To: Airframe design
Subject: Kick-off, electric fixed-wing mapping aircraft

Survey firms and quarry operators hire helicopters or fly short-range multicopters over sites of several square kilometres. They want a ready-to-fly unmanned mapping aircraft that a two-person crew brings in a van. We plan 40 a year, as a middle-priced product.

What it must do:
- Fly level for two hours on one charge, counted to empty, at 18 m/s and on no more than 450 W.
- Run on six-cell lithium-polymer supply, 22.2 V, which our customers' chargers suit.
- Photograph straight down. The standard camera weighs 415 g and measures 120 x 67 x 45 mm, with a lens 63 mm across and 20 mm long and a 1/4-20 UNC socket. The mount must bear cameras up to 1.2 kg.
- Work with our ground stations: 433 MHz control, 900 MHz telemetry, 5.8 GHz video.
- Take off from 80 m of hard, level track without a launcher, and climb at 2 m/s at any state of charge.
- Survive landings at 1 m/s of sink without anything under the camera touching the ground, and gusts and pull-outs of 3 g.

Limits:
- Flying mass with the standard camera: 12 kg at most.
- Assembled: no more than 2.4 m wide and 1.3 m long.
- Broken down: each piece lies on a floor of 1.2 x 1.0 m.
- Outdoor use from 5 to 40 °C in full sun, with dust and dew.

Safety:
- Someone standing ahead of the wing must be able to stop all propulsion by hand.
- A short circuit in a drive must leave the flight controls alive.

Layout, materials, processes and suppliers are open. Crews change packs and cameras in the field, so both must be reachable without taking the airframe apart.

# The design

**What the brief asks in numbers**

Two hours at 450 W is 900 Wh. Two six-cell packs of 22 Ah hold 2 x 22 x 22.2 = 977 Wh and weigh 4.98 kg, nearly half the aircraft. I budget 10.8 kg, but size the structure for 12.1 kg: 11.9 kg of pieces and about 0.2 kg of leads.

A landing at 1 m/s then carries 6 J. If legs and tyres give 15 mm, the force rises to 800 N, or 400 N on each main leg. The nose wheels see 52 N of drag. At 3 g the wing carries 356 N. For dives I take 28 m/s.

**No tail, because of the van**

A tailplane would forgive a badly placed load. But a tail that uses the permitted 1.3 m doesn't fit a 1.2 m floor without another joint. I choose a swept flying wing with a broad pod and a fin on each tip. Span is 2.18 m. Length is about 1.14 m as it stands, from pitot mouth to fin.

The price is a narrow range of balance. The trailing edge turns up 6.4 mm behind the hinge line for trim, and the packs set the centre of mass. I estimate it 587 mm behind the nose, 38 mm ahead of the neutral point.

A joint on the centreline would make two equal halves, but would cut through the packs and the camera. The panels therefore part 280 mm from the middle. The pod on its legs is 844 mm wide and 1.06 m long.

**Two propellers that clear the ground**

One pusher with the same disc area would be 381 x √2 = 539 mm across. The shafts stand 248 mm above the ground, so it would strike. Two 381 mm propellers, 432 mm apart, clear the ground by 58 mm unloaded. They also give yaw by unequal thrust, so the fins need no rudders.

The motors are 3525 outrunners of 390 rpm/V. With 360 rpm/V, the climb could fall to an estimated 1.8 m/s on nearly empty packs. With a power coefficient of 0.03, the propeller asks 0.78 N m at 7,740 rpm. That is 0.78 / 0.0245 + 1 = 33 A, and an estimated 41 A and 0.98 N m on a full pack. The motor gives 0.6 N m lasting and 1.1 N m for 30 s, so after 30 s at full throttle the autopilot holds each motor to 500 W, about 0.6 N m. Level flight takes 225 W, about 10 A, from each pack. With a thrust coefficient of 0.084, each propeller gives 36 N standing.

**Packs that place themselves**

The packs lie crosswise, one behind the other, centred at 320 and 541 mm. Side by side they would leave no place for the nose leg, which rises between them at 393 mm. The plywood webs stand 212 mm apart for a pack of 206 mm.

The packs are never joined. Each drives one motor through its own 60 A fuse, and the controls draw from either pack through diodes ahead of those fuses. One common bus would be simpler, but a shorted drive could pull it down. A red switch on the right shoulder, within reach from ahead of the wing, cuts both motors; a black one beside it cuts the motors, controls and video.

**Skins, and what they cost in weight**

Glass laminate would be lighter and stiffer, but takes hours of lay-up for each skin. At 40 aircraft a year I vacuum-form ABS to 0.7 mm. Some 1.7 m² at that thickness is 1.2 kg; at 0.8 mm it would be nearly 0.2 kg more.

So thin a sheet needs support. In the wing panels, cedar stringers lie 46 mm apart along the chord, and printed PA12 strips inside the leading edge give each skin 12 mm to lap on. ABS grows far more than plywood in the sun, so the panels are closed at 40 °C and the skins are taut at anything cooler.

Ribs, frames and floors are laser-cut birch plywood, slotted so that the frame aligns itself. It needs no tooling, and the outlines can follow every section. Hatch ledges, fins and motor fairings are sintered PA12, whose curved shapes would each need a mould otherwise. The rear hatch is printed too, the larger front one formed.

**The wing joint**

A carbon tube, 25 mm outside and 22 inside, runs 900 mm through glass-fibre sleeves. At 3 g about 100 N acts on each panel, 339 mm outside the joint: 34 N m, or 55 MPa in the tube. Two 7.8 mm pins, 213 mm apart, stop the panel from turning on the tube. M5 set screws, reached from below, hold them by their grooves. Outside the tube, a plywood web with carbon caps of 8 x 1.5 mm takes over.

**Elevons in a dive**

Each elevon is 0.49 m long and 63 mm deep on average. With an assumed moment coefficient of 0.5 at 28 m/s, it asks 0.5 x 480 x 0.031 x 0.063 = 0.47 N m. The servo stalls at 0.6 N m; its 22 mm arm and the 26 mm horn make that 0.7 N m. Only 0.35 N m can last, so full throw in a dive must stay short, and the autopilot has yet to be set to limit it. The servo hangs on a door in the panel's underside, so it comes out with its mount.

**Legs that bend, and a nose that steers**

One 8 mm spring rod under 400 N at 165 mm from the clamp would see 66 N m, or 1,310 MPa. A second rod, running aft, halves that if they share equally, and braces the leg against drag. The rods lie in grooved beech blocks, held from below by aluminium clamps.

The nose leg carries about 30 N standing. Its spring is compressed by 8 mm at 4.8 N/mm, so it starts at 38 N and moves only on bumps, over 10 mm. The strut is 7075 aluminium in an acetal bearing. A third servo turns it 30 degrees each way.

**The camera's view**

The camera sits in a bent aluminium cradle on four rubber mounts and looks through a glass pane with 57 mm clear. The legs keep the pane 0.21 m off the ground, against 15 mm of give on landing. The cradle takes the standard socket, so a different camera needs no new mount if it fits the bay, has its socket 22 mm behind its front face and has its lens where the standard camera's is.

**Cables, air and antennas**

Heavy leads run along the shoulders outside the webs. The satellite receiver and its compass sit in the nose, far from them. Air enters three belly slots, passes the video transmitter and the motor controllers, and leaves round the motors. The 433 MHz whips stand on the back, the telemetry and video antennas on the shoulders.

**Building and servicing it**

The frame is slotted together, bonded into the belly, and fitted with the nose leg before the top goes on. Panels are built separately. Controllers, board and camera go in later through the hatches and the openings under the fairings, and the motors are bolted on from behind, so they also come out that way. Propellers go on last.

**Check against the brief**

- Two hours at 450 W: 977 Wh is enough with warm packs; what they give at 5 °C has to be measured. With an assumed lift-to-drag ratio of ten and 55% drive efficiency, 119 / 10 x 18 / 0.55 = 390 W, plus some 14 W for the electronics without servos. To be tested: at a ratio under nine it misses 450 W. With a fifth in reserve it is 1.7 hours.
- Supply and radio bands: met, 22.2 V and 433 MHz, 900 MHz and 5.8 GHz.
- Flying mass: missed. The pieces come to 11.9 kg. Some 2 m of motor leads at 45 g/m and 10 m of thin ones at about 8 g/m add 0.17 kg, which makes 12.1 kg against 12, before glue and paint.
- Camera of 1.2 kg: cradle to be tested. It brings the aircraft to 12.9 kg and moves the balance 9 mm aft. Loads, take-off and climb must be reworked for that mass.
- Size: met, 2.18 m by 1.14 m against 2.4 by 1.3.
- Broken down: met, 1.06 x 0.84 m for the pod, or 0.90 m wide with the tube left in, and 0.83 x 0.60 m for each panel with its fin.
- Take-off: estimated at 56 m with 31 N standing from each propeller, and shorter with the 36 N at 22.2 V; to be tested.
- Climb: estimated at 2.3 m/s on nearly empty packs; to be flown. At 20 V the motors turn the propellers as 360 rpm/V would at 20 x 390 / 360 = 21.7 V. For that winding I estimate at least 1.8 m/s at 20 V and 2.5 m/s at 22.2 V, so 1.8 + 0.7 x 1.7 / 2.2 = 2.3 m/s. A steady 2 m/s takes (390 + 119 x 2 / 0.55) / 2 = 410 W from each pack, within the 500 W that can last.
- Landing at 1 m/s: to be tested by dropping, since the rods' sharing is assumed.
- 3 g: tube is low in stress; the whole panel, with its 0.7 mm skins, is to be load-tested.
- Sun, dust and dew: hatches have gaskets, but the belly slots are open. To be tested. In full sun the skins pass the 40 °C they were closed at and can buckle; how far, and how hot the packs get, is to be worked out first.
- Stopping by hand, and controls alive after a short: met in the layout; the fault is to be tried on the bench. A transistor on the board that fails closed would keep its motor live, so a second cut-off has to be added.
- Packs and camera reachable: met, both packs under the front hatch and the camera under the rear one, but the front hatch has seven screws.
- Cost: not costed; to be done before release.

One more weak spot: without packs the aircraft sits back on its tail. Packs are changed one at a time, and it is stored with the propellers off. Whoever held the tail would have a hand beside the propellers while one pack is still plugged in. The handbook therefore has to tell crews to turn the black switch off before every pack change and to hold the nose down from ahead: with the front pack out, the centre of mass lies only some 4 mm ahead of the main wheels, and behind them with a heavy camera. A tail stand has to be designed.

**What comes next**

At least 0.1 kg still has to come off, and more once the first aircraft is weighed with its glue and paint. Which frames, fins or fittings can spare it without losing the strength they need has to be worked out. The model that follows doesn't have this saving yet, and it holds up the release.

design.py (build123d, millimetres) builds the pieces and their assembly, and ends with product, the parts list, where each made piece names the folder of its shop programs. Its other words: bodies: what moves as one, the first standing still; joins: how the copies of a body hold; joints: a tree, each at 0 in the pose drawn; stops: copies that meet at the end of a range; loops: pins that close a linkage; rolls: how it runs on the floor; springs: their two ends; cables: drawn only; order: each copy with the way it comes from, and how far; show: about six seconds of the product at work; along: threaded on before the wire is fixed; yearly: how many are made in a year; spec: the ratings, loads, sizes and flows of such a product; drives: what moves each axis; tools: tool points with their payload; balances: it walks, flies, swims or balances. Part 1 of 4:

FILE: design.py
"""Twin-pusher flying wing for aerial mapping.

Airframe sizes: x along the span, y aft from the nose, z up from the chord plane.
Copy 1 of a pair is on the left (-x), copy 2 on the right.
"""
import math
from functools import cache

from build123d import *


SIDES = (-1, 1)
UPPER, LOWER = 1, -1
GLUE = 0.1  # bond line
PLY, THICK_PLY = 3, 6
LOW = (Align.CENTER, Align.CENTER, Align.MIN)
HIGH = (Align.CENTER, Align.CENTER, Align.MAX)

# Skins
SKIN, HATCH_SKIN = 0.7, 1
JOINT_X, TIP_X = 280, 1060
ROOT_FRONT, TIP_FRONT = 479, 770
POD_BACK, TIP_BACK = 949, 976
CHORD_STATIONS = (0.1, 0.4, 0.75)
# Inside of the skin: x, leading edge, trailing edge, three heights and three depths at the chord stations
POD_ROWS = [
    (0, 1, POD_BACK, 60, 93, 80, 20, 29, 22),
    (50, 22, POD_BACK, 56, 91, 77, 20, 29, 21.5),
    (100, 92, POD_BACK, 50, 87, 69, 19.5, 29, 20),
    (150, 212, POD_BACK, 42, 75, 53, 19, 28, 17),
    (190, 335, POD_BACK, 32, 54, 32, 17.5, 25, 14.5),
    (220, 420, POD_BACK, 24.5, 35, 18.5, 16, 22, 12.5),
    (250, 463, POD_BACK, 21, 26.5, 13, 15.5, 20, 11.5),
    (JOINT_X, ROOT_FRONT, POD_BACK, 20, 25, 12, 15, 19, 11),
]
KINK_X = 570
KINK = (KINK_X - JOINT_X) / (TIP_X - JOINT_X)
PANEL_ROWS = [
    POD_ROWS[-1],
    (KINK_X, ROOT_FRONT + KINK * (TIP_FRONT - ROOT_FRONT), POD_BACK + KINK * (TIP_BACK - POD_BACK), 14.5, 18, 8.5, 11, 13.5, 8),
    (TIP_X, TIP_FRONT, TIP_BACK, 9.5, 12, 5.5, 7, 9, 5),
]
BAND_X = (248, 316)
TAPE = 0.2
REFLEX, ELEVON_RIG = 6.4, 4.5  # behind the hinge line the trailing edge turns up so far, and the elevons stand at this angle, level with it
NOSE_LAP, NOSE_WALL = 12, 1  # strips inside the leading edges, on which both skins lap
POD_STRIP_X, PANEL_STRIP_X = (140, 272), (292, 670, 1048)  # their ends

# Hatches
SEAM, HATCH_COAT = 0.5, 0.15
HATCH_HALF = 116
FRONT_HATCH = (140, 626, 100, 20)  # front, back, front and back corner radius
REAR_HATCH = (690, 880, 16, 16)
LEDGE_LAP, LEDGE_SHELF, LEDGE_DROP, LEDGE_WALL, LEDGE_SPLIT = 7, 10, 1.4, 1, 378  # under the skin, under the hatch, down to the shelf
LEDGE_DEEP = LEDGE_DROP + LEDGE_WALL
GASKET_IN, GASKET_W, GASKET_T = 3, 5, 2  # foam tape, squeezed by 30 %
NOTCH_D, NOTCH_DEEP, NOTCH_UNDER = 20, 5, 1.5  # finger notch behind each hatch
BOSS_IN, BOSS_D, BOSS_H, INSERT_SUNK = 12.5, 8.4, 7, 0.2
SIDE_BOSS_Y = (250, 430, 602, 722, 850)
BOSSES = [(0, FRONT_HATCH[0] + BOSS_IN, (0, 1)), *[(s * (HATCH_HALF - BOSS_IN), y, (-s, 0)) for y in SIDE_BOSS_Y for s in SIDES]]  # x, y and the way in from the seam

# Pod frame
WEB_X, WEB_Y, WEB_SPLIT = 106, (148, 890), 25
NOSE_FORMER_Y, NOSE_FRAME_Y, MAIN_FRAME_Y, REAR_FRAME_Y = 160, 375, 653, 777
NOSE_FRAME_HALF, DOUBLER_TOP = 186, 42
FORMER_TAB_Z, FRAME_TAB_Z = (0, 16), (-4, 6)
FLOOR_Z, CAMERA_FLOOR_Z, TRAY_Z = -16, -9, -4
FLOOR_TAB = 20
FLOORS = {  # front, back, underside, tabs
    "front": (NOSE_FORMER_Y + PLY + GLUE, NOSE_FRAME_Y - GLUE, FLOOR_Z, (260, 345)),
    "rear": (NOSE_FRAME_Y + THICK_PLY + GLUE, 616, FLOOR_Z, (410, 486, 595)),
    "camera": (MAIN_FRAME_Y + THICK_PLY + GLUE, REAR_FRAME_Y - GLUE, CAMERA_FLOOR_Z, (690, 745)),
    "tray": (REAR_FRAME_Y + PLY + GLUE, 870, TRAY_Z, (800, 840)),
}
WEB_WINDOWS = [(184, 236, -6, 32), (398, 481, -4, 66), (672, 764, 2, 46), (787, 832, 5, 33)]
PACK_WINDOW = (4, -4, (57, 62))  # room at the packs' ends for leads and fingers, and to tip them in: margin, bottom, tops
POD_RIB_X = JOINT_X - THICK_PLY

# Wing joint
JOINER_D, JOINER_BORE, JOINER_LENGTH = 25, 22, 900
JOINER_Y, JOINER_Z = 634, 3
SLEEVE_D, SLEEVE_BORE = 27, 25.2
PIN_D, PIN_Y, PIN_Z = 7.8, (532, 745), 2
PIN_LENGTH, PIN_GROOVE_AT, PIN_GROOVE_D, PIN_GROOVE_W = 24, 14, 5.6, 6.4
PIN_FLANGE_D, PIN_FLANGE_T, PIN_NOSE_D, PIN_NOSE = 14, 2, 4, 4
LATCH_D, LATCH_LENGTH, LATCH_SPIGOT_D, LATCH_SPIGOT, LATCH_BORE = 20, 16, 12, THICK_PLY - 0.2, 8
ROOT_PLUG_Y, ROOT_PLUG_Z, ROOT_PLUG = 703, 2, (16, 8)

# Panel frame
RIB_X = (363, 447, 566, 695, 810, 925)
JOINER_RIB, CLOSING_RIB = 1, 2
SPAR_Y, SPAR_SWEEP = 556, 19
SPAR_X = (JOINT_X + 2, TIP_X - 2)
CAP_WIDTH, CAP_THICK, CAP_BOND = 8, 1.5, 0.15
STRINGER, STRINGER_PITCH, STRINGER_LINES, STRINGER_SHORT = (4, 3), 46, 5, 2  # width and depth; they stop so far short of the ribs at their ends
STRINGER_BAYS = {"root": (JOINT_X + THICK_PLY, RIB_X[2]), "middle": (RIB_X[2] + PLY, RIB_X[4]), "tip": (RIB_X[4] + PLY, TIP_X - THICK_PLY), "short": (RIB_X[2] + PLY, RIB_X[3])}
STRINGERS = {  # line behind the spar, and skin; the short ones end at the servo's door
    "Root stringer": [("root", line, side) for side in (UPPER, LOWER) for line in range(1, STRINGER_LINES + 1)],
    "Outer stringer": [*(("middle", line, UPPER) for line in (1, 2, 3)), ("middle", 3, LOWER), *(("tip", line, side) for side in (UPPER, LOWER) for line in (1, 2))],
    "Short stringer": [("short", line, LOWER) for line in (1, 2)],
}
RIB_LAND, RIB_POST, RIB_TENON = 4.5, 6, 4.2
FIN_SCREW_Y, FIN_SCREW_Z, FIN_SCREW_SEAT = (800, 868), 1.5, 1083

HINGE_Y, HINGE_SWEEP, HINGE_GAP = 878, 6, 1.5
ELEVON_X = (RIB_X[CLOSING_RIB] + PLY + 2, TIP_X - 1.5)
ELEVON_EDGE, ELEVON_WEDGE, ELEVON_NOSE, ELEVON_BEVEL, ELEVON_THROW = 2.2, 5, 3, 30, 20
HINGES_AT = (40, 165, 300, 440)  # along the hinge line
LEAF_WIDTH, LEAF_LENGTH, LEAF_THICK, LEAF_SLOT = 19, 17.5, 1, 1.2
SLOT_CUTTER_D, SLOT_DEPTH, SPAR_SLOT_Y = 50, 20, 19
HORN_AT, HORN_DROP, HORN_THICK, HORN_TANG, HORN_SLOT = 192, 26, 2, (10, 30), 22.4
SERVO_AHEAD, SERVO_ARM = 104, 22
DOOR = (-50, 14, -128, -64)  # along and across the hinge line, from the horn
DOOR_TOP, DOOR_LEDGE, DOOR_SCREW_IN = -8, 8, 4.5
SERVO_FRAME_RIM, SERVO_FRAME_TOP = 4, -1.5
CLEVIS_REACH, CLEVIS_LENGTH, ROD_D, ROD_THREAD = 11, 18, 2, 10

# Servo, 13 mm class
SERVO_CASE = (-7, 22, 13, 30)  # front and back from the output, thickness, height
SERVO_LUGS, SERVO_LUG_DOWN, SERVO_LUG_T, SERVO_ARM_UP = (-10, 25), 6, 2, 4

# Fins
FIN_X, FIN_WALL = 1076, 1
FIN_ROWS = [  # z, leading edge, trailing edge, half thickness
    (-70, 857, 968, 2.5), (-65, 826, 983, 6), (-55, 794, 991, 9), (-40, 765, 994, 11.5), (-20, 748, 996, 13.2),
    (5, 743, 999, 13.8), (32, 754, 1003, 13), (56, 792, 1009, 11), (84, 831, 1017, 9.5), (135, 871, 1032, 8.2),
    (205, 919, 1052, 6.5), (260, 964, 1068, 5.2), (286, 999, 1076, 4), (296, 1028, 1078, 2.8), (299, 1050, 1077, 1.6),
]

# Motors and propellers
MOTOR_X, MOTOR_Z = 216, 32
FIREWALL_Y, FIREWALL_HALF, FIREWALL_Z, FIREWALL_R = 906, 36, (-1, 55), 22
MOTOR_RIB_IN, MOTOR_RIB_Y, MOTOR_RIB_TOP, MOTOR_RIB_SPLIT, MOTOR_RIB_TAB = 27, 600, 43, 4, (12, 32)
MOTOR_BAY = (37.5, 786, 913.5)  # opening in the upper skin: half width, front, back
MOUNT_T, MOUNT_BOLT, MOUNT_HUB_D, MOUNT_ARM, MOUNT_BORE, MOUNT_HOLE, MOUNT_SINK = 3, (22, 15), 38, 10, 10, 3.4, 6.72
MOTOR_PCD, MOTOR_D, MOTOR_BASE, MOTOR_LENGTH, MOTOR_SHAFT = 25, 42, 10, 52, 5  # 3525 outrunner, four M3 on a 25 circle
MOTOR_Y = FIREWALL_Y + THICK_PLY + MOUNT_T
PROP_Y, PROP_D, PROP_PITCH, PROP_HUB_D, PROP_HUB_T, PROP_BORE = 988, 381, 178, 30, 14, 8
BLADE_ROWS = [(9, 19, 8), (24, 21, 7.5), (45, 28, 6.2), (70, 32, 5), (100, 31, 4), (135, 25.5, 3), (165, 19, 2.2), (184, 14, 1.6), (PROP_D / 2, 9, 1.2)]  # radius, chord, thickness
FAIRING_HALF, FAIRING_TOP, FAIRING_Y, FAIRING_WALL, FAIRING_FULLNESS = 44, 60, (690, 800, 946), 1, 3.2
ESC_SIZE, ESC_Y, ESC_Z, ESC_TIE_Y = (35, 70, 19), 849, 16, 832
POST_X, POST_Y, POST_TOP = 22, 862, 47
INLET = (36, 12, 830)  # cooling air slot under each controller, and under the video transmitter

# Undercarriage
SIT = 4  # nose-up angle on the ground
AXLE_Y, AXLE_Z, BRACE_Y = 675, -206, 796
WIRE_D, WIRE_BEND = 8, 16
WIRE_TOP, WIRE_IN_X, KNEE_X, FOOT_X, AXLE_END_X = 10, 164, 244, 376, 422
BRACE_LAP, BINDING = (42, 9), (30, 11)  # above the foot
WHEEL_X, WHEEL_D, WHEEL_W = 399, 65, 24
BLOCK_X, BLOCK_WIDTH, BLOCK_Z, BLOCK_GROOVE = (152, 238), 32, (-26, 0), WIRE_D + 0.2
CLAMP_X, CLAMP_Y, CLAMP_T, CLAMP_PILOT = (188, 226), 7, 3, (2.1, 23)
PINCH = 0.2  # the rod stands proud of its groove, so that the clamp squeezes it
WIRE_Z, CLAMP_Z = BLOCK_Z[0] - PINCH + WIRE_D / 2, BLOCK_Z[0] - PINCH - CLAMP_T
NOSE_Y, NOSE_WHEEL_D, NOSE_WHEEL_W, NOSE_WHEEL_X, NOSE_AXLE, NOSE_AXLE_D = 393, 50, 17, 17, 70, 6
NOSE_AXLE_Z = AXLE_Z + (NOSE_WHEEL_D / 2 - WHEEL_D / 2 - (AXLE_Y - NOSE_Y) * math.sin(math.radians(SIT))) / math.cos(math.radians(SIT))
STRUT_D, STRUT_FOOT_Z, STRUT_TRAVEL, STEER = 12, -166, 10, 30
STRUT_BORE, STRUT_BORE_DEPTH, STRUT_PIN_D, STRUT_PIN_UP = 8, 84, 3, 22
PISTON_IN, PISTON_FOOT, RUN, AXLE_HOLE = 45, 9, 0.08, NOSE_AXLE_D + 0.1
SPRING_D, SPRING_WIRE, SPRING_FREE, SPRING_COILS = 7.4, 1.2, 47, 18
JOURNAL_D, JOURNAL_FLAT = 10, 0.8
BEARING_Z, BEARING_SIZE, BEARING_BOLT = FLOOR_Z + PLY + 0.5, (50, 22, 44), (16, 12)
TILLER_D, TILLER_T, TILLER_ARM, TILLER_HOLE = 20, 8, 2, 2.1
TILLER_Z = BEARING_Z + BEARING_SIZE[2] + 0.2
LINK_Z = TILLER_Z + TILLER_T - TILLER_ARM / 2
STEER_SERVO_X = -70
BLISTER = (54, 43, -18, 386)  # radius, depth, z and y of its centre

# Equipment
BATTERY, BATTERY_Y = (206, 91, 68), (320, 541)  # 6S 22 Ah lithium polymer packs, with their leads at one end
STRAP_X, STRAP_W, STRAP_T = 50, 20, 1.5
BOARD, BOARD_CORNER, BOARD_Y, STANDOFF = (180, 68, 1.6), 4, 452, 8
BOARD_HOLES = [(x, k * 29.5) for x in (-85, 0, 85) for k in SIDES]
BOARD_Z = FLOOR_Z + PLY + STANDOFF
XT90, XT60 = (10.9, 4.6, (21, 10.4, 16), 18), (7.2, 4.3, (15.6, 8.2, 12), 12)  # Amass plugs for packs and motors: pitch, pin, socket, grip
PIN_PLAY, SOCKET_X, PACK_SOCKET_Y, MOTOR_SOCKET_Y = 0.2, 80, -13, 11.5  # the right motor's; the left one's lie opposite
SWITCH_X, SWITCH_Y, SWITCH_BUSH, SWITCH_BEZEL, SWITCH_DEEP = 160, (500, 535), 16, 19, 20  # motor stop and master switch, on the right shoulder
MONITOR, MONITORS = (30, 24, 8), [(88, 400), (-88, 604)]
CAMERA, CAMERA_Y, LENS_D, LENS_LENGTH = (120, 67, 45), 736, 63, 20  # E-mount body and pancake lens; the bay takes bodies to 130 x 67 x 50
PANE_D, PANE_T, PANE_LAP = 67, 1, 5
DAMPER_D, DAMPER_H, DAMPER_AT, CRADLE_T, CRADLE_HALF = 10, 10, (72, 24), 1.5, 80
CRADLE_Z = CAMERA_FLOOR_Z + PLY + DAMPER_H
TRIPOD_UP, TRIPOD_HOLE, TRIPOD_DEPTH, TRIPOD_SCREW = 22, 6.8, 5.5, 6  # 1/4-20 UNC socket to ISO 1222
AUTOPILOT, AUTOPILOT_Y, PAD_T = (84, 44, 14), 835, 3
RADIO_X, RADIO_Y, RADIO = 78, 832, (30, 56, 12)
NOSE_BAY_Y, AIRSPEED_X, VIDEO_X = 215, 0, 55
GPS, GPS_AT, GPS_BRACKET = (50, 14), (-42, 128, 32), (32, 1.5, -17)  # under the skin of the nose, clear of the packs; its bracket's width, wall and foot
VIDEO, SPREADER, SPREADER_T, SPREADER_LAND, SPREADER_SLOT = (24, 38, 10), 70, 1.5, 10, (44, 5)

# Nose window and antennas
WINDOW_D, WINDOW_Z, WINDOW_FLOOR_Y, NOSE_CAMERA = 22, 42, 69, 19
PITOT_D, PITOT_Z, PITOT_Y = 4, 23, (-48, 52)  # its mouth stands in the free air ahead of the nose
STATIC_AT, STATIC_BARB = 20, (8, 11)  # side holes behind the mouth; their barb's place from the rear end, and its length
NOSE_LENS_D, NOSE_LENS_LENGTH, NOSE_LENS_CHAMFER, NOSE_LOCK_RING = 14, 15, 1.5, (16, 2)  # the forward camera's M12 lens and its lock ring
LENS_SEAL = (NOSE_LENS_D, 1.5)  # O-ring on that lens, squeezed by 20 %
GLAND_Y, GLAND_D, GLAND_W = WINDOW_FLOOR_Y + 1, 16.4, 2  # its room
GLAND_LEAD, GLAND_ANGLE, GLAND_ROUND = 2, 15, 0.3  # lead-in to ISO 3601-2, wider at its mouth than the free ring
NOSE_CAMERA_Y = GLAND_Y + GLAND_W + GLAND_LEAD
WHIP_LENGTH, WHIP_BEND, STUB_LENGTH, STUB_BEND = 178, 8, 62, 17
WHIPS = [(s * 13, 675, s * 5) for s in SIDES]  # x, y, outward lean
STUBS = [(-203, 571, -15), (-184, 571, -13), (203, 571, 17)]

POSE = Pos(0, AXLE_Y, WHEEL_D / 2) * Rot(-SIT, 0, 0) * Pos(0, -AXLE_Y, -AXLE_Z)


def sin(degrees):
    return math.sin(math.radians(degrees))


def cos(degrees):
    return math.cos(math.radians(degrees))


def tan(degrees):
    return math.tan(math.radians(degrees))


def spaced(a, b, steps):
    return [a + (b - a) * k / steps for k in range(steps + 1)]


# ---------------------------------------------------------------- lines of the airframe

def fair(rows, first=None, last=None):
    """A batten through the rows, as a function of their first column; first and last are its end slopes."""
    n, columns = len(rows), range(1, len(rows[0]))
    step = [b[0] - a[0] for a, b in zip(rows, rows[1:])]
    rate = [[(b[c] - a[c]) / h for c in columns] for a, b, h in zip(rows, rows[1:], step)]
    slope = [first or rate[0], *rate[1:], last or rate[-1]]
    for _ in range(40):
        slope[0] = first or [(3 * r - m) / 2 for r, m in zip(rate[0], slope[1])]
        slope[-1] = last or [(3 * r - m) / 2 for r, m in zip(rate[-1], slope[-2])]
        for i in range(1, n - 1):
            g, h = step[i - 1], step[i]
            slope[i] = [(h * (3 * p - a) + g * (3 * q - b)) / (2 * (g + h)) for p, q, a, b in zip(rate[i - 1], rate[i], slope[i - 1], slope[i + 1])]

    def batten(x):
        k = max(i for i in range(n - 1) if rows[i][0] <= x or i == 0)
        h = step[k]
        t = (x - rows[k][0]) / h
        return [(1 + 2 * t) * (1 - t) ** 2 * a + t * (1 - t) ** 2 * h * p + t * t * (3 - 2 * t) * b + t * t * (t - 1) * h * q
                for a, b, p, q in zip(rows[k][1:], rows[k + 1][1:], slope[k], slope[k + 1])]

    batten.slope = slope
    return batten


panel_lines = fair(PANEL_ROWS)
pod_lines = fair(POD_ROWS, [0] * 8, [panel_lines.slope[0][0], 0, *panel_lines.slope[0][2:]])
fin_lines = fair([(k, *row) for k, row in enumerate(FIN_ROWS)])


@cache
def station(x):
    return (pod_lines if abs(x) <= JOINT_X else panel_lines)(abs(x))


def hinge_y(x, aft=0.0):
    return HINGE_Y + (x - KINK_X) * tan(HINGE_SWEEP) + aft / cos(HINGE_SWEEP)


def inside(x, t, side):
    """A point on the inside of a skin; t is the root of the chord fraction."""
    front, back, *ordinates = station(x)
    s = t * t
    fullness = sum(h / (math.sqrt(a) * (1 - a)) * math.prod((s - b) / (a - b) for b in CHORD_STATIONS if b != a)
                   for a, h in zip(CHORD_STATIONS, ordinates[:3] if side == UPPER else ordinates[3:]))
    y, hinge = front + s * (back - front), hinge_y(max(abs(x), JOINT_X))
    return Vector(x, y, side * (GLUE / 2 + t * (1 - s) * fullness) + REFLEX * max((y - hinge) / (back - hinge), 0) ** 3)


@cache
def normal(x, t, side):
    along = inside(x + 0.5, t, side) - inside(x - 0.5, t, side)
    return along.cross(inside(x, t + 0.001, side) - inside(x, t - 0.001, side)).normalized() * side


def skin_point(x, t, side, out=0.0):
    """The point of the section at x that lies so far outside the skin's inner face."""
    n = normal(x, t, side)
    return inside(x, t, side) + Vector(0, n.Y, n.Z) * (out / (n.Y ** 2 + n.Z ** 2))


def chord_t(x, y):
    front, back = station(x)[:2]
    return math.sqrt(min(max((y - front) / (back - front), 0), 1))


def skin_z(x, y, side, out=0.0):
    t = chord_t(x, y)
    return inside(x, t, side).Z + (out / normal(x, t, side).Z if out else 0)


def seat(x, y, reach, out, toward=(1, 0, 0), side=UPPER):
    """The plane on which a flat face of that radius lies against a skin, outside it (out > 0) or inside."""
    t = chord_t(x, y)
    plane = Plane(inside(x, t, side), z_dir=normal(x, t, side))
    plane = Plane(plane.origin, x_dir=Vector(toward) - plane.z_dir * plane.z_dir.dot(Vector(toward)), z_dir=plane.z_dir)
    ring = [plane.from_local_coords((r * cos(a), r * sin(a), 0)) for r in (reach / 2, reach) for a in range(0, 360, 30)]
    rise = [(skin_z(p.X, p.Y, side) - p.Z) * plane.z_dir.Z for p in ring]
    return plane.offset(out + (max(rise) if out > 0 else min(rise)))


def through(points):
    return Edge.make_spline(points, parameters=list(range(len(points))))


def contour(x, side, out):
    steps = [*range(18), *spaced(18, 20, 4)]  # closer where the trailing edge turns up
    points = [skin_point(x, k / 20, side, out) for k in steps]
    ways = [(skin_point(x, t + 0.005, side, out) - skin_point(x, t - 0.005, side, out)) * 5 for t in (0, 1)]
    return Edge.make_spline(points, ways, parameters=steps, scale=False)


def stations(x0, x1):
    return spaced(x0, x1, max(round((x1 - x0) / (20 if x0 < JOINT_X - 20 else 130)), 3))


@cache
def shell(x0, x1, side, wall=SKIN):
    """One skin between two span stations."""
    sections = []
    for x in stations(x0, x1):
        outer, inner = contour(x, side, wall), contour(x, side, 0)
        rim = inner @ 1 + Vector(0, wall, 0)
        corner = outer @ 1 + (outer % 1) * (rim - outer @ 1).Y / (outer % 1).Y
        sections.append(Wire([outer, *Wire.make_polygon([outer @ 1, corner, rim, inner @ 1], close=False).edges(), inner, Edge.make_line(inner @ 0, outer @ 0)]))
    return Solid.make_loft(sections)


@cache
def hull(x0, x1, side, out, skirt=20):
    """All that lies within one skin, and a skirt past the chord plane."""
    sections = []
    for x in stations(x0, x1):
        curve = contour(x, side, out)
        a, b = curve @ 0, curve @ 1
        sections.append(Wire([curve, *Wire.make_polygon([b, (x, b.Y, -side * skirt), (x, a.Y, -side * skirt), a], close=False).edges()]))
    return Solid.make_loft(sections)


def aerofoil(x, out, tail):
    """The whole section at x, with a round trailing edge."""
    nose = skin_point(x, 0, UPPER, out)
    points = [*(skin_point(x, t, UPPER, out) for t in spaced(1, 0.05, 19)), Vector(x, nose.Y, 0), *(skin_point(x, t, LOWER, out) for t in spaced(0.05, 1, 19))]
    return Wire([through(points), Edge.make_three_point_arc(points[-1], (x, station(x)[1] + tail, REFLEX), points[0])])


def rib_outline(x, thick, back, front=None, drop=0):
    """What fits between the skins of a plate from x to x + thick, as a face of (y, z); its top lies lower by drop."""
    def edge(side, out):
        start = chord_t(x + thick, front) if front else 0.05
        points = [skin_point(x + thick, t, side, out) for t in spaced(start, chord_t(x + thick, back), 28)]
        if front:
            points = [Vector(0, y, skin_z(x + thick, y, side, out)) for y in (front, *(p.Y for p in points[1:-1]), back)]
        points = [Vector(p.Y, side * min(side * p.Z, side * skin_z(x, p.Y, side, out))) for p in points]
        return [*points[:-1], Vector(back, points[-1].Y)]

    top, bottom = edge(UPPER, -GLUE - drop), edge(LOWER, -GLUE)
    if front:
        return Face(Wire([through(top), Edge.make_line(top[-1], bottom[-1]), through(bottom), Edge.make_line(bottom[0], top[0])]))
    nose = Vector(skin_point(x + thick, 0, UPPER, -2 * GLUE).Y, 0)
    return Face(Wire([through([*top[::-1], nose, *bottom]), Edge.make_line(bottom[-1], top[-1])]))


def frame_outline(y, thick, half, drop=0):
    """What fits between the pod's skins of a plate from y to y + thick, as a face of (x, z); its top lies lower by drop."""
    top, bottom = ([Vector(x, side * min(side * skin_z(x, v, side, out) for v in (y, y + thick))) for x in spaced(-half, half, 2 * round(half / 8))]
                   for side, out in ((UPPER, -GLUE - drop), (LOWER, -GLUE)))
    return Face(Wire([through(top), Edge.make_line(top[-1], bottom[-1]), through(bottom), Edge.make_line(bottom[0], top[0])]))


def window(u0, u1, v0, v1, radius=0):
    """A rectangle by its edges."""
    with BuildSketch(mode=Mode.PRIVATE) as sketch:
        with Locations(((u0 + u1) / 2, (v0 + v1) / 2)):
            if radius:
                RectangleRounded(abs(u1 - u0), abs(v1 - v0), radius)
            else:
                Rectangle(abs(u1 - u0), abs(v1 - v0))
    return sketch.sketch


def slot(u0, u1, v0, v1):
    """The opening for a bonded plate, tab or block with these edges."""
    return window(min(u0, u1) - GLUE, max(u0, u1) + GLUE, min(v0, v1) - GLUE, max(v0, v1) + GLUE)


def brick(x0, x1, y0, y1, z0, z1):
    return Solid.make_box(x1 - x0, y1 - y0, z1 - z0, Plane((x0, y0, z0)))


def drum(start, way, d, length):
    return Solid.make_cylinder(d / 2, length, Plane(start, z_dir=way))


def at(s, origin, z_dir=(0, 0, 1), x_dir=None):
    """A place given for the right side, on side s; the piece is symmetric about its own XZ plane."""
    def handed(v):
        v = Vector(v)
        return Vector(s * v.X, v.Y, v.Z)
    return Location(Plane(handed(origin), x_dir=x_dir and handed(x_dir), z_dir=handed(z_dir)))


def across(s, x, thick):
    """The place of a plate that fills x to x + thick on side s."""
    return Pos(x if s > 0 else -x - thick, 0, 0)


def left_hand(part):
    with BuildPart() as other:
        add(part.mirror(Plane.YZ))
    return other.part


HINGE = Plane((KINK_X, HINGE_Y, 0), x_dir=(cos(HINGE_SWEEP), sin(HINGE_SWEEP), 0), z_dir=(0, 0, 1))
LINKAGE = HINGE.shift_origin(HINGE.from_local_coords((HORN_AT, 0, 0)))
RIGGED = Plane(HINGE.origin, x_dir=HINGE.x_dir, z_dir=HINGE.z_dir * cos(ELEVON_RIG) - HINGE.y_dir * sin(ELEVON_RIG))
SPAR = Plane((JOINT_X, SPAR_Y, 0), x_dir=(cos(SPAR_SWEEP), sin(SPAR_SWEEP), 0), z_dir=(0, 0, 1))
FAR = 150  # past every edge of a section


def spar_y(x, line=0):
    """The spar, or a line of stringers behind it."""
    return SPAR_Y + (x - JOINT_X) * tan(SPAR_SWEEP) + line * STRINGER_PITCH


def spar_z(x, side):
    """The outer face of a spar cap."""
    return skin_z(x, spar_y(x), side, -CAP_BOND)


def lap_t(x, side):
    """Where a skin's lap on the leading edge strip ends."""
    front, back = station(x)[:2]
    aft, up = ((back - front) * normal(x, 0, side).Y) ** 2, (inside(x, 0.1, side).Z / 0.1) ** 2
    return math.sqrt((math.sqrt(up ** 2 + 4 * aft * NOSE_LAP ** 2) - up) / (2 * aft))


# ---------------------------------------------------------------- skins

def hatch_outline(hatch, more=0.0):
    front, back, front_r, back_r = hatch
    with BuildSketch(mode=Mode.PRIVATE) as sketch:
        add(window(-HATCH_HALF - more, HATCH_HALF + more, front - more, back + more))
        fillet(sketch.vertices().group_by(Axis.Y)[0], front_r + more)
        fillet(sketch.vertices().group_by(Axis.Y)[-1], back_r + more)
    return sketch.sketch


def hatch_opening(hatch):
    with BuildSketch(mode=Mode.PRIVATE) as sketch:
        add(hatch_outline(hatch, SEAM))
        with Locations((0, hatch[1])):
            Circle(NOTCH_D / 2)
    return sketch.sketch


def top_openings():
    half, front, back = MOTOR_BAY
    return [hatch_opening(FRONT_HATCH), hatch_opening(REAR_HATCH), *(window(s * MOTOR_X - half, s * MOTOR_X + half, front, back, 3) for s in SIDES)]


def top_holes():
    """Place, direction, diameter and depth of each drilled hole."""
    antennas, switches = [seat(x, y, 4, SKIN) for x, y, _ in WHIPS + STUBS], [seat(SWITCH_X, y, 4, SKIN) for y in SWITCH_Y]
    return [*((p.offset(1).origin, -p.z_dir, 6.5, 6) for p in antennas),  # M6 antenna studs
            *((p.offset(1).origin, -p.z_dir, SWITCH_BUSH + 0.5, 10) for p in switches),
            (Vector(0, 0, WINDOW_Z), Vector(0, 1, 0), WINDOW_D, WINDOW_FLOOR_Y + 23),
            (Vector(0, 0, PITOT_Z), Vector(0, 1, 0), PITOT_D + 0.2, 25)]


def belly_openings():
    width, length, y = INLET
    return [*(window(s * (BLOCK_X[0] - 1.5), s * (KNEE_X + 5), v - BLOCK_WIDTH / 2 - 1.5, v + BLOCK_WIDTH / 2 + 1.5, 2.5) for s in SIDES for v in (AXLE_Y, BRACE_Y)),
            *(window(x - width / 2, x + width / 2, v - length / 2, v + length / 2, 5) for x, v in ((-MOTOR_X, y), (MOTOR_X, y), (VIDEO_X, NOSE_BAY_Y))),
            *(Face(Wire.make_circle(d / 2, Plane((x, v, 0)))) for x, v, d in [
                (0, CAMERA_Y, PANE_D - 2 * PANE_LAP), (0, NOSE_Y, STRUT_D + 4), *((s * (JOINT_X - PIN_GROOVE_AT), v, 7) for s in SIDES for v in PIN_Y),
                *((x, v, 7) for x, v in dampers())])]


def make_pod_top():
    with BuildPart() as part:
        add(shell(-JOINT_X + GLUE, JOINT_X - GLUE, UPPER))
        for opening in top_openings():
            extrude(opening, FAR, dir=(0, 0, 1), mode=Mode.SUBTRACT)
        for hole in top_holes():
            add(drum(*hole), mode=Mode.SUBTRACT)
    return part.part


def make_pod_belly():
    with BuildPart() as part:
        add(shell(-JOINT_X + GLUE, JOINT_X - GLUE, LOWER))
        for opening in belly_openings():
            extrude(opening, FAR, dir=(0, 0, -1), mode=Mode.SUBTRACT)
    return part.part


@cache
def boss_plane(boss):
    """The face on which a hatch is screwed down; X points in from the seam."""
    x, y, (u, v) = boss
    return seat(x, y, BOSS_D / 2, -0.02, (u, v, 0))


def hatch_screw_plane(boss):
    """Where the head of a hatch screw bears."""
    return seat(*boss[:2], 2.8, HATCH_SKIN + HATCH_COAT)


def hatch_holes(hatch):
    planes = [hatch_screw_plane(boss) for boss in BOSSES if hatch[0] < boss[1] < hatch[1]]
    return [(p.offset(1).origin, -p.z_dir, 3.6, 5) for p in planes]


def hatch_cover(hatch):
    with BuildPart() as part:
        add(shell(-HATCH_HALF - 24, HATCH_HALF + 24, UPPER, HATCH_SKIN))
        extrude(hatch_outline(hatch), FAR, dir=(0, 0, 1), mode=Mode.INTERSECT)
        for hole in hatch_holes(hatch):
            add(drum(*hole), mode=Mode.SUBTRACT)
    return part.part


def make_front_hatch():
    return hatch_cover(FRONT_HATCH)


def make_rear_hatch():
    return hatch_cover(REAR_HATCH)


def along_seam(hatch, y0, y1, section):
    """Sweeps a section round a hatch's edge from y0 to y1; its corners are (out from the edge, up from the skin's inside)."""
    front, back, front_r, back_r = hatch

    def straight(a, b, out):
        return [(Vector(a) + (Vector(b) - Vector(a)) * t, Vector(out)) for t in spaced(0, 1, 6)]

    def corner(s, y, r, start):
        return [(Vector(s * (HATCH_HALF - r), y) + out * r, out) for a in spaced(start, start + 90, 6) for out in [Vector(s * cos(a), sin(a))]]

    runs = [straight((s * HATCH_HALF, max(y0, front + front_r)), (s * HATCH_HALF, min(y1, back - back_r)), (s, 0)) for s in SIDES]
    for y, end, r, out in ((y0, front, front_r, -1), (y1, back, back_r, 1)):
        if y == end:
            runs += [straight((r - HATCH_HALF, y), (HATCH_HALF - r, y), (0, out)), *(corner(s, y - out * r, r, min(90 * out, 0)) for s in SIDES)]
    return [Solid.make_loft([Wire.make_polygon([(q.X, q.Y, skin_z(q.X, q.Y, UPPER, up)) for d, up in section for q in [p + out * d]]) for p, out in run]) for run in runs]


def ledge(hatch, y0, y1):
    """Bonded under the skin round an opening: shelf for the gasket, bosses for the screws and floor of the finger notch."""
    step, lap, under = SEAM + LEDGE_WALL, SEAM + LEDGE_LAP, -GLUE - LEDGE_WALL
    section = [(SEAM, -GLUE), (lap, -GLUE), (lap, under), (step, under), (step, -LEDGE_DEEP), (-LEDGE_SHELF, -LEDGE_DEEP), (-LEDGE_SHELF, -LEDGE_DROP), (SEAM, -LEDGE_DROP)]
    with BuildPart() as part:
        add(along_seam(hatch, y0, y1, section))
        for plane in (boss_plane(boss) for boss in BOSSES if y0 < boss[1] < y1):
            with Locations(plane):
                Cylinder(BOSS_D / 2, BOSS_H, align=HIGH)
                with Locations((-BOSS_IN / 2, 0, 0.3 - LEDGE_DEEP)):
                    Box(BOSS_IN, BOSS_D - 2, 3, align=HIGH)
                Cylinder(2, BOSS_H - 1, align=HIGH, mode=Mode.SUBTRACT)  # M3 heat-set insert
        if y1 == hatch[1]:
            for wall, top, mode in ((LEDGE_WALL, -0.3, Mode.ADD), (0, 2, Mode.SUBTRACT)):
                with BuildSketch(seat(0, y1, NOTCH_D / 2, -GLUE).offset(top)):
                    Circle(NOTCH_D / 2 + wall)
                    add(window(-FAR, FAR, -NOTCH_UNDER - wall, FAR), mode=Mode.INTERSECT)
                extrude(amount=-top - NOTCH_DEEP - wall, mode=mode)
    return part.part


def make_front_ledge():
    return ledge(FRONT_HATCH, FRONT_HATCH[0], LEDGE_SPLIT - GLUE / 2)


def make_middle_ledge():
    return ledge(FRONT_HATCH, LEDGE_SPLIT + GLUE / 2, FRONT_HATCH[1])


def make_rear_ledge():
    return ledge(REAR_HATCH, *REAR_HATCH[:2])


def gasket(hatch):
    """At its free thickness."""
    outer, inner, low = -GASKET_IN, -GASKET_IN - GASKET_W, 0.02 - LEDGE_DROP
    with BuildPart() as part:
        add(along_seam(hatch, *hatch[:2], [(outer, low), (outer, low + GASKET_T), (inner, low + GASKET_T), (inner, low)]))
    return part.part


def edge_strip(places):
    """Lies in the leading edge, from the first station to the last."""
    sections = []
    for x in places:
        outer, inner = (through([*(skin_point(x, t, UPPER, out) for t in spaced(lap_t(x, UPPER), 0, 5)[:-1]), Vector(x, skin_point(x, 0, UPPER, out).Y, 0),
                                 *(skin_point(x, t, LOWER, out) for t in spaced(0, lap_t(x, LOWER), 5)[1:])]) for out in (-GLUE, -GLUE - NOSE_WALL))
        sections.append(Wire([outer, Edge.make_line(outer @ 1, inner @ 1), inner, Edge.make_line(inner @ 0, outer @ 0)]))
    with BuildPart() as part:
        add(Solid.make_loft(sections))
    return part.part


def make_nose_strip():
    return edge_strip(spaced(GLUE - POD_STRIP_X[0], POD_STRIP_X[0] - GLUE, 40))


def make_right_shoulder_strip():
    return edge_strip(spaced(*POD_STRIP_X, 19))


def make_right_inner_strip():
    return edge_strip(stations(PANEL_STRIP_X[0], PANEL_STRIP_X[1] - GLUE))


def make_right_outer_strip():
    return edge_strip(stations(*PANEL_STRIP_X[1:]))


def make_left_shoulder_strip():
    return left_hand(make_right_shoulder_strip())


def make_left_inner_strip():
    return left_hand(make_right_inner_strip())


def make_left_outer_strip():
    return left_hand(make_right_outer_strip())


def elevon_gap():
    """What is cut out of a panel's skins for the elevon."""
    x0, x1 = RIB_X[CLOSING_RIB] + PLY, TIP_X + 20
    with BuildSketch(mode=Mode.PRIVATE) as sketch:
        Polygon((x0, hinge_y(x0, -HINGE_GAP)), (x1, hinge_y(x1, -HINGE_GAP)), (x1, TIP_BACK + 20), (x0, TIP_BACK + 20), align=None)
        fillet(sketch.vertices().sort_by(Axis.Y)[0], 2.5)
    return sketch.sketch


def door_outline(more=0.0, radius=4):
    x0, x1, y0, y1 = DOOR
    return window(x0 - more, x1 + more, y0 - more, y1 + more, radius)


def panel_openings(side):
    return [elevon_gap(), *([LINKAGE * door_outline(SEAM, 4 + SEAM)] if side == LOWER else [])]


@cache
def panel_skin(side):
    with BuildPart() as part:
        add(shell(JOINT_X + GLUE, TIP_X - GLUE, side))
        for opening in panel_openings(side):
            extrude(opening, FAR, dir=(0, 0, side), both=True, mode=Mode.SUBTRACT)
    return part.part


def make_right_top_skin():
    return panel_skin(UPPER)


def make_right_bottom_skin():
    return panel_skin(LOWER)


def make_left_top_skin():
    return left_hand(panel_skin(UPPER))


def make_left_bottom_skin():
    return left_hand(panel_skin(LOWER))


@cache
def make_right_root_band():
    with BuildPart() as part:
        for out, mode in ((SKIN + GLUE + TAPE, Mode.ADD), (SKIN + GLUE, Mode.SUBTRACT)):
            loft([Face(aerofoil(x, out, out + 0.6)) for x in spaced(BAND_X[0] - 2, BAND_X[1] + 2, 8)], mode=mode)
        add(brick(*BAND_X, 0, TIP_BACK, -FAR, FAR), mode=Mode.INTERSECT)
        add(brick(MOTOR_X, MOTOR_X + FAIRING_HALF + 0.5, FAIRING_Y[0] + 20, TIP_BACK, 0.5, FAR), mode=Mode.SUBTRACT)  # trimmed round the fairing
    return part.part


def make_left_root_band():
    return left_hand(make_right_root_band())


def fairing_body(wall, back):
    """The hump over a motor, less a wall."""
    nose, full = FAIRING_Y[0] + wall * 1.5, FAIRING_Y[1]
    sizes = [(full - (full - nose) * cos(a), sin(a)) for a in (20, 32, 44, 56, 67, 78)] + [(y, 1) for y in spaced(full, back, 5)]
    sections = []
    for y, size in sizes:
        half, top = FAIRING_HALF * size - wall, FAIRING_TOP * size ** 0.8 - wall
        reach = [(abs(cos(a) / half) ** FAIRING_FULLNESS + abs(sin(a) / top) ** FAIRING_FULLNESS) ** (-1 / FAIRING_FULLNESS) for a in range(0, 181, 10)]
        arch = through([Vector(MOTOR_X + r * cos(a), y, r * sin(a) - 1 - wall) + Vector(0, 0, 1 + wall) * sin(a) for r, a in zip(reach, range(0, 181, 10))])
        sections.append(Wire([arch, Edge.make_line(arch @ 1, arch @ 0)]))
    return Solid.make_loft(sections)


@cache
def make_right_fairing():
    with BuildPart() as part:
        add(fairing_body(0, FAIRING_Y[2]))
        room = fairing_body(FAIRING_WALL, FAIRING_Y[2] + 2)
        bosses = [drum((MOTOR_X + s * POST_X, POST_Y, POST_TOP), (0, 0, 1), 9.4, 20) for s in SIDES]
        add(room.cut(*bosses), mode=Mode.SUBTRACT)
        add(hull(MOTOR_X - 56, MOTOR_X + 54, UPPER, SKIN + 2 * GLUE), mode=Mode.SUBTRACT)
        with Locations(*[(MOTOR_X + s * POST_X, POST_Y, FAIRING_TOP) for s in SIDES]):
            CounterBoreHole(1.7, 3.2, FAIRING_TOP - POST_TOP - 2, depth=FAIRING_TOP - POST_TOP)
    return part.part


def make_left_fairing():
    return left_hand(make_right_fairing())


def make_blister():
    half, depth, z, y = BLISTER
    with BuildPart() as part:
        for wall, mode in ((0, Mode.ADD), (1.2, Mode.SUBTRACT)):
            with BuildSketch(Plane.XZ.offset(-y)) as section:
                with Locations((0, z)):
                    Ellipse(half - wall, depth - wall)
                add(window(0, FAR, z + wall - FAR, z + wall), mode=Mode.INTERSECT)
            revolve(axis=Axis((0, y, 0), (0, 0, 1)), mode=mode)
        add(hull(-80, 80, LOWER, SKIN + GLUE), mode=Mode.SUBTRACT)
        add(drum((0, NOSE_Y, 0), (0, 0, -1), STRUT_D + 2, FAR), mode=Mode.SUBTRACT)
    return part.part


def make_nose_insert():
    """Hood and seat of the forward camera, and socket of the pitot tube."""
    half, mouth = NOSE_CAMERA / 2 + GLUE, GLAND_D / 2 + GLAND_LEAD * tan(GLAND_ANGLE)
    with BuildPart() as part:
        with BuildSketch(Plane.XZ):
            with Locations((0, WINDOW_Z)):
                Circle(WINDOW_D / 2 + 2.5)
            add(window(-5, 5, PITOT_Z - 5, WINDOW_Z, 3))
        extrude(amount=-NOSE_CAMERA_Y)
        add(brick(-half - 2, half + 2, NOSE_CAMERA_Y - 2, NOSE_CAMERA_Y + 15, WINDOW_Z - half - 2, WINDOW_Z + 5))
        add(brick(-half, half, NOSE_CAMERA_Y, NOSE_CAMERA_Y + 20, WINDOW_Z - half, WINDOW_Z + 20), mode=Mode.SUBTRACT)
        add(brick(-6, 6, PITOT_Y[1] - 12, FAR, 0, PITOT_Z + 5), mode=Mode.SUBTRACT)
        add(drum((0, 0, WINDOW_Z), (0, 1, 0), WINDOW_D, WINDOW_FLOOR_Y), mode=Mode.SUBTRACT)
        add(drum((0, 0, WINDOW_Z), (0, 1, 0), NOSE_LENS_D + 0.6, NOSE_CAMERA_Y), mode=Mode.SUBTRACT)
        with BuildSketch(Plane.XY.offset(WINDOW_Z)) as gland:
            Polygon((0, GLAND_Y), (GLAND_D / 2, GLAND_Y), (GLAND_D / 2, GLAND_Y + GLAND_W), (mouth, NOSE_CAMERA_Y),
                    (half - GLUE, NOSE_CAMERA_Y), (half - GLUE, NOSE_CAMERA_Y + 1), (0, NOSE_CAMERA_Y + 1), align=None)
            fillet([v for v in gland.vertices() if 0 < v.X < mouth + GLUE and v.Y > GLAND_Y + GLUE], GLAND_ROUND)
        revolve(axis=Axis((0, 0, WINDOW_Z), (0, 1, 0)), mode=Mode.SUBTRACT)
        add(drum((0, 0, PITOT_Z), (0, 1, 0), PITOT_D + 0.2, FAR), mode=Mode.SUBTRACT)
        add(drum((-20, NOSE_CAMERA_Y + 9, WINDOW_Z), (1, 0, 0), 2.4, 40), mode=Mode.SUBTRACT)
        add(hull(-80, 80, UPPER, -GLUE), mode=Mode.INTERSECT)
    return part.part


def fin_body(rows, wall):
    sections = []
    for k in rows:
        z, front, back, half = fin_lines(k)
        front, back, half, edge = (front + 6, back - 7, half - wall + 0.1, 0.3) if wall else (front, back, half, 0.6)
        points = [Vector(FIN_X + 2.6 * half * t * (1 - t * t) + edge * t ** 3, front + t * t * (back - front), z) for t in spaced(-1, 1, 16)]
        sections.append(Wire([through(points), Edge.make_line(points[-1], points[0])]))
    return Solid.make_loft(sections)


@cache
def make_right_fin():
    last = len(FIN_ROWS) - 1
    bosses = [drum((TIP_X, y, FIN_SCREW_Z), (1, 0, 0), 12.5, 40) for y in FIN_SCREW_Y]
    with BuildPart() as web:
        with BuildSketch(Plane.YZ.offset(TIP_X)):
            Polygon((862, 16), (863.5, 16), (992.5, 235), (991, 235), align=None)
        extrude(amount=40)
    with BuildPart() as part:
        add(fin_body(spaced(0, last, 2 * last), 0))
        extrude(Face(aerofoil(TIP_X, SKIN, SKIN + 0.1)), FIN_X - TIP_X, dir=(1, 0, 0))
        add(fin_body(spaced(1, last - 2, 2 * last - 6), FIN_WALL).cut(*bosses, web.part), mode=Mode.SUBTRACT)
        with BuildSketch(Plane.YZ.offset(TIP_X)):  # powder outlets
            add(window(FIN_SCREW_Y[0] + 10, FIN_SCREW_Y[1] - 10, -6, 9, 5))
            add(window(FIN_SCREW_Y[1] + 10, FIN_SCREW_Y[1] + 50, -4, 4, 3))
        extrude(amount=FIN_X - TIP_X, mode=Mode.SUBTRACT)
        with Locations(*[Plane((FIN_X + 20, y, FIN_SCREW_Z), z_dir=(1, 0, 0)) for y in FIN_SCREW_Y]):
            CounterBoreHole(2.25, 4.75, FIN_X + 20 - FIN_SCREW_SEAT, depth=40)
    return part.part


def make_left_fin():
    return left_hand(make_right_fin())


# ---------------------------------------------------------------- pod frame

def make_web():
    margin, bottom, tops = PACK_WINDOW
    with BuildPart() as part:
        with BuildSketch(Plane.YZ):
            add(rib_outline(WEB_X, PLY, WEB_Y[1], WEB_Y[0], LEDGE_DEEP))
            for edges in WEB_WINDOWS:
                add(window(*edges, 10), mode=Mode.SUBTRACT)
            for y, top in zip(BATTERY_Y, tops):
                add(window(y - BATTERY[1] / 2 - margin, y + BATTERY[1] / 2 + margin, bottom, top, 6), mode=Mode.SUBTRACT)
            for y, thick in ((NOSE_FRAME_Y, THICK_PLY), (MAIN_FRAME_Y, THICK_PLY), (REAR_FRAME_Y, PLY)):
                add(slot(y, y + thick, WEB_SPLIT + GLUE, FAR), mode=Mode.SUBTRACT)
            add(slot(NOSE_FORMER_Y, NOSE_FORMER_Y + PLY, *FORMER_TAB_Z), mode=Mode.SUBTRACT)
            for _, _, z, tabs in FLOORS.values():
                for y in tabs:
                    add(slot(y - FLOOR_TAB / 2, y + FLOOR_TAB / 2, z, z + PLY), mode=Mode.SUBTRACT)
            for y in SIDE_BOSS_Y:
                add(window(y - BOSS_D, y + BOSS_D, skin_z(WEB_X + PLY, y, UPPER) - BOSS_H - 3, FAR, 2), mode=Mode.SUBTRACT)
            with Locations((JOINER_Y, JOINER_Z)):
                Circle(SLEEVE_D / 2 + GLUE, mode=Mode.SUBTRACT)
        extrude(amount=PLY)
    return part.part


def make_nose_former():
    with BuildPart() as part:
        with BuildSketch(Plane.XZ):
            add(frame_outline(NOSE_FORMER_Y, PLY, WEB_X, LEDGE_DEEP))
            add(window(-WEB_X - PLY, WEB_X + PLY, *FORMER_TAB_Z))
            add(window(-72, 72, -4, FAR, 16), mode=Mode.SUBTRACT)  # open to the hatch, for a hand on the nose camera
        extrude(amount=PLY)
    return part.part

def web_slots():
    return [slot(s * WEB_X, s * (WEB_X + PLY), -FAR, WEB_SPLIT - GLUE) for s in SIDES]


def ledge_notches(y, thick):
    edges = [(x, min(skin_z(x, v, UPPER, -LEDGE_DEEP - 2 * GLUE) for v in (y, y + thick))) for x in (HATCH_HALF - LEDGE_SHELF - 1, HATCH_HALF + LEDGE_LAP + 1.5)]
    return [Face(Wire.make_polygon([(s * x, z) for x, z in (*edges, (edges[1][0], FAR), (edges[0][0], FAR))][::s])) for s in SIDES]


def motor_rib_slots():
    return [slot(s * (MOTOR_X + k * MOTOR_RIB_IN), s * (MOTOR_X + k * (MOTOR_RIB_IN + PLY)), MOTOR_RIB_SPLIT + GLUE, FAR) for s in SIDES for k in SIDES]


def bearing_bolts():
    return [(s * BEARING_BOLT[0], BEARING_Z + BEARING_SIZE[2] / 2 + k * BEARING_BOLT[1]) for k in SIDES for s in SIDES]


def make_nose_frame():
    with BuildPart() as part:
        with BuildSketch(Plane.XZ):
            add(frame_outline(NOSE_FRAME_Y, THICK_PLY, NOSE_FRAME_HALF))
            add([*web_slots(), *ledge_notches(NOSE_FRAME_Y, THICK_PLY), window(-92, 92, DOUBLER_TOP, 72, 12)], mode=Mode.SUBTRACT)
            add([*(window(s * 117, s * 162, -14, 44, 14) for s in SIDES), window(34, 94, -4, 32, 10)], mode=Mode.SUBTRACT)
            with Locations(*bearing_bolts()):
                Circle(2.25, mode=Mode.SUBTRACT)
        extrude(amount=THICK_PLY)
    return part.part


def make_nose_doubler():
    """Takes the nose leg's twist out to the webs."""
    with BuildPart() as part:
        with BuildSketch(Plane.XZ):
            add(window(-WEB_X + GLUE, WEB_X - GLUE, FLOOR_Z + PLY + GLUE, DOUBLER_TOP, 2))
            with Locations(*bearing_bolts()):
                Circle(2.6, mode=Mode.SUBTRACT)  # M4 tee nuts
        extrude(amount=THICK_PLY)
    return part.part


def make_main_frame():
    with BuildPart() as part:
        with BuildSketch(Plane.XZ):
            add(frame_outline(MAIN_FRAME_Y, THICK_PLY, POD_RIB_X))
            add(window(-JOINT_X, JOINT_X, *FRAME_TAB_Z))
            add([*web_slots(), *motor_rib_slots(), window(-90, 90, -2, 64, 20), *(window(s * 119, s * 168, 12, 46, 10) for s in SIDES)], mode=Mode.SUBTRACT)
        extrude(amount=THICK_PLY)
    return part.part


def make_rear_frame():
    with BuildPart() as part:
        with BuildSketch(Plane.XZ):
            add(frame_outline(REAR_FRAME_Y, PLY, POD_RIB_X))
            add(window(-JOINT_X, JOINT_X, *FRAME_TAB_Z))
            add([*web_slots(), *ledge_notches(REAR_FRAME_Y, PLY), *motor_rib_slots(), window(-90, 90, 6, 52, 16), *(window(s * 117, s * 168, 7, 35, 8) for s in SIDES)], mode=Mode.SUBTRACT)
        extrude(amount=PLY)
    return part.part


def floor(name, openings, holes=()):
    """A floor between the webs, with its tabs; holes are x, y and diameter."""
    front, back, _, tabs = FLOORS[name]
    with BuildPart() as part:
        with BuildSketch():
            add(window(-WEB_X, WEB_X, front, back))
            add([window(-WEB_X - PLY, WEB_X + PLY, y - FLOOR_TAB / 2, y + FLOOR_TAB / 2) for y in tabs])
            add(openings, mode=Mode.SUBTRACT)
            for x, y, d in holes:
                with Locations((x, y)):
                    Circle(d / 2, mode=Mode.SUBTRACT)
        extrude(amount=PLY)
    return part.part


def battery_openings(y):
    reach = BATTERY[1] / 2
    straps = [window(s * STRAP_X - STRAP_W / 2 - 1, s * STRAP_X + STRAP_W / 2 + 1, y + k * (reach - 0.5), y + k * (reach + 3), 1) for s in SIDES for k in SIDES]
    return [*straps, window(-34, 34, y - 34, y + 34, 10), *(window(s * 66, s * 96, y - 34, y + 34, 10) for s in SIDES)]


def make_front_floor():
    half = SPREADER / 2 - SPREADER_LAND
    return floor("front", [*battery_openings(BATTERY_Y[0]), window(-96, -18, 174, 262, 10), window(VIDEO_X - half, VIDEO_X + half, NOSE_BAY_Y - half, NOSE_BAY_Y + half, 3)])


def make_rear_floor():
    return floor("rear", [*battery_openings(BATTERY_Y[1]), *(window(s * 10, s * 76, 420, 484, 10) for s in SIDES)],
                 [(0, NOSE_Y, STRUT_D + 2), *((x, BOARD_Y + y, 3.4) for x, y in BOARD_HOLES)])


def dampers():
    return [(s * DAMPER_AT[0], CAMERA_Y + k * DAMPER_AT[1]) for k in SIDES for s in SIDES]


def make_camera_floor():
    return floor("camera", [window(-94, 94, 668, 693, 8)], [(0, CAMERA_Y, LENS_D + 5), *((x, y, 3.4) for x, y in dampers())])


def make_avionics_tray():
    return floor("tray", [window(-60, 60, 787, 808, 6), window(-26, 26, AUTOPILOT_Y - 8, AUTOPILOT_Y + 8, 4)])


def joint_holes(pin_d):
    """What both root ribs of a wing joint have."""
    length, height = ROOT_PLUG
    return [*(Face(Wire.make_circle(d / 2, Plane((y, z, 0)))) for y, z, d in [(JOINER_Y, JOINER_Z, SLEEVE_D + 2 * GLUE), *((y, PIN_Z, pin_d + GLUE) for y in PIN_Y)]),
            slot(ROOT_PLUG_Y - length / 2, ROOT_PLUG_Y + length / 2, ROOT_PLUG_Z - height / 2, ROOT_PLUG_Z + height / 2), window(794, 864, -4, 5, 4),
            window(496, 520, -5, 6, 5), window(716, 733, -10, 13, 6), window(757, 771, -9, 11, 5)]


def make_pod_root_rib():
    with BuildPart() as part:
        with BuildSketch(Plane.YZ):
            add(rib_outline(POD_RIB_X, THICK_PLY, POD_BACK - 22))
            add(joint_holes(LATCH_SPIGOT_D), mode=Mode.SUBTRACT)
            add([window(548, 610, -11, 16, 9), window(666, 689, -11, 16, 8), slot(MAIN_FRAME_Y, MAIN_FRAME_Y + THICK_PLY, *FRAME_TAB_Z), slot(REAR_FRAME_Y, REAR_FRAME_Y + RIB_TENON, *FRAME_TAB_Z)], mode=Mode.SUBTRACT)
        extrude(amount=THICK_PLY)
    return part.part


def motor_rib(x, openings):
    with BuildPart() as part:
        with BuildSketch(Plane.YZ):
            add(rib_outline(x, PLY, FIREWALL_Y, MOTOR_RIB_Y))
            Polygon((MOTOR_BAY[1] + 2, 0), (FIREWALL_Y, 0), (FIREWALL_Y, MOTOR_RIB_TOP), (MOTOR_BAY[1] + 12, MOTOR_RIB_TOP), (MOTOR_BAY[1] + 2, MOTOR_RIB_TOP - 5), align=None)
            add(window(FIREWALL_Y, FIREWALL_Y + THICK_PLY, *MOTOR_RIB_TAB))
            add([slot(y, y + thick, -FAR, MOTOR_RIB_SPLIT - GLUE) for y, thick in ((MAIN_FRAME_Y, THICK_PLY), (REAR_FRAME_Y, PLY))], mode=Mode.SUBTRACT)
            add(openings, mode=Mode.SUBTRACT)
            with Locations((JOINER_Y, JOINER_Z)):
                Circle(SLEEVE_D / 2 + GLUE, mode=Mode.SUBTRACT)
        extrude(amount=PLY)
    return part.part


def make_inner_motor_rib():
    blocks = [slot(y - BLOCK_WIDTH / 2, y + BLOCK_WIDTH / 2, -FAR, BLOCK_Z[1] - GLUE) for y in (AXLE_Y, BRACE_Y)]
    return motor_rib(MOTOR_X - MOTOR_RIB_IN - PLY, [*blocks, window(698, 762, -6, 26, 10), window(789, 812, 12, 31, 4)])


def make_outer_motor_rib():
    return motor_rib(MOTOR_X + MOTOR_RIB_IN, [window(690, 762, -7, 11, 7), window(AXLE_Y - WIRE_D, AXLE_Y + WIRE_D, -FAR, WIRE_Z + WIRE_D / 2 + 1, 2)])


def mount_bolts():
    return [(s * MOUNT_BOLT[0], k * MOUNT_BOLT[1]) for k in SIDES for s in SIDES]


def make_firewall():
    low, top = (z - MOTOR_Z for z in FIREWALL_Z)
    with BuildPart() as part:
        with BuildSketch() as sketch:
            add(window(-FIREWALL_HALF, FIREWALL_HALF, low, top))
            fillet(sketch.vertices().group_by(Axis.Y)[-1], FIREWALL_R)
            add(window(-8, 8, top - 4.5, top + 10, 2), mode=Mode.SUBTRACT)  # motor leads
            add([slot(s * MOTOR_RIB_IN, s * (MOTOR_RIB_IN + RIB_TENON), *(z - MOTOR_Z for z in MOTOR_RIB_TAB)) for s in SIDES], mode=Mode.SUBTRACT)
            Circle(9, mode=Mode.SUBTRACT)  # shaft end and cooling air
            with Locations(*mount_bolts()):
                Circle(MOUNT_HOLE / 2, mode=Mode.SUBTRACT)
        extrude(amount=THICK_PLY)
    return part.part


def make_motor_mount():
    with BuildPart() as part:
        with BuildSketch():
            Circle(MOUNT_HUB_D / 2)
            for s in SIDES:
                SlotCenterPoint((0, 0), (MOUNT_BOLT[0], s * MOUNT_BOLT[1]), MOUNT_ARM)
            Circle(MOUNT_BORE / 2, mode=Mode.SUBTRACT)
            with Locations(*mount_bolts()):
                Circle(MOUNT_HOLE / 2, mode=Mode.SUBTRACT)
        extrude(amount=MOUNT_T)
        with Locations(Plane.XY.rotated((180, 0, 0))), PolarLocations(MOTOR_PCD / 2, 4, 45):
            CounterSinkHole(MOUNT_HOLE / 2, MOUNT_SINK / 2, counter_sink_angle=90)
    return part.part


def make_controller_cradle():
    half, (width, length, _) = MOTOR_RIB_IN - GLUE, ESC_SIZE
    with BuildPart() as part:
        with BuildSketch():
            Rectangle(2 * half, length)
            RectangleRounded(width - 12, length - 44, 5, mode=Mode.SUBTRACT)
            with Locations(*[(s * (width / 2 + 1), ESC_TIE_Y - ESC_Y) for s in SIDES]):
                Rectangle(2.4, 6, mode=Mode.SUBTRACT)
        extrude(amount=-2)
        with Locations(*[(s * (half - 1), 0, -2) for s in SIDES]):
            Box(2, length, 12, align=LOW)
        with Locations(*[(s * POST_X, POST_Y - ESC_Y, 0) for s in SIDES]):
            Cylinder(4, POST_TOP - ESC_Z, align=LOW)
        with Locations(*[(s * POST_X, POST_Y - ESC_Y, POST_TOP - ESC_Z) for s in SIDES]):
            Hole(2, 6)  # M3 heat-set insert
    return part.part


def make_latch_bush():
    with BuildPart() as part:
        Cylinder(LATCH_D / 2, LATCH_LENGTH, align=HIGH)
        Cylinder(LATCH_SPIGOT_D / 2, LATCH_SPIGOT, align=LOW)
        Hole(LATCH_BORE / 2)
        chamfer(part.edges().filter_by(GeomType.CIRCLE).group_by(Axis.Z)[-1], 0.5)
        add(drum((0, 0, THICK_PLY - PIN_GROOVE_AT), (1, 0, 0), 5, LATCH_D), mode=Mode.SUBTRACT)  # M5
    return part.part
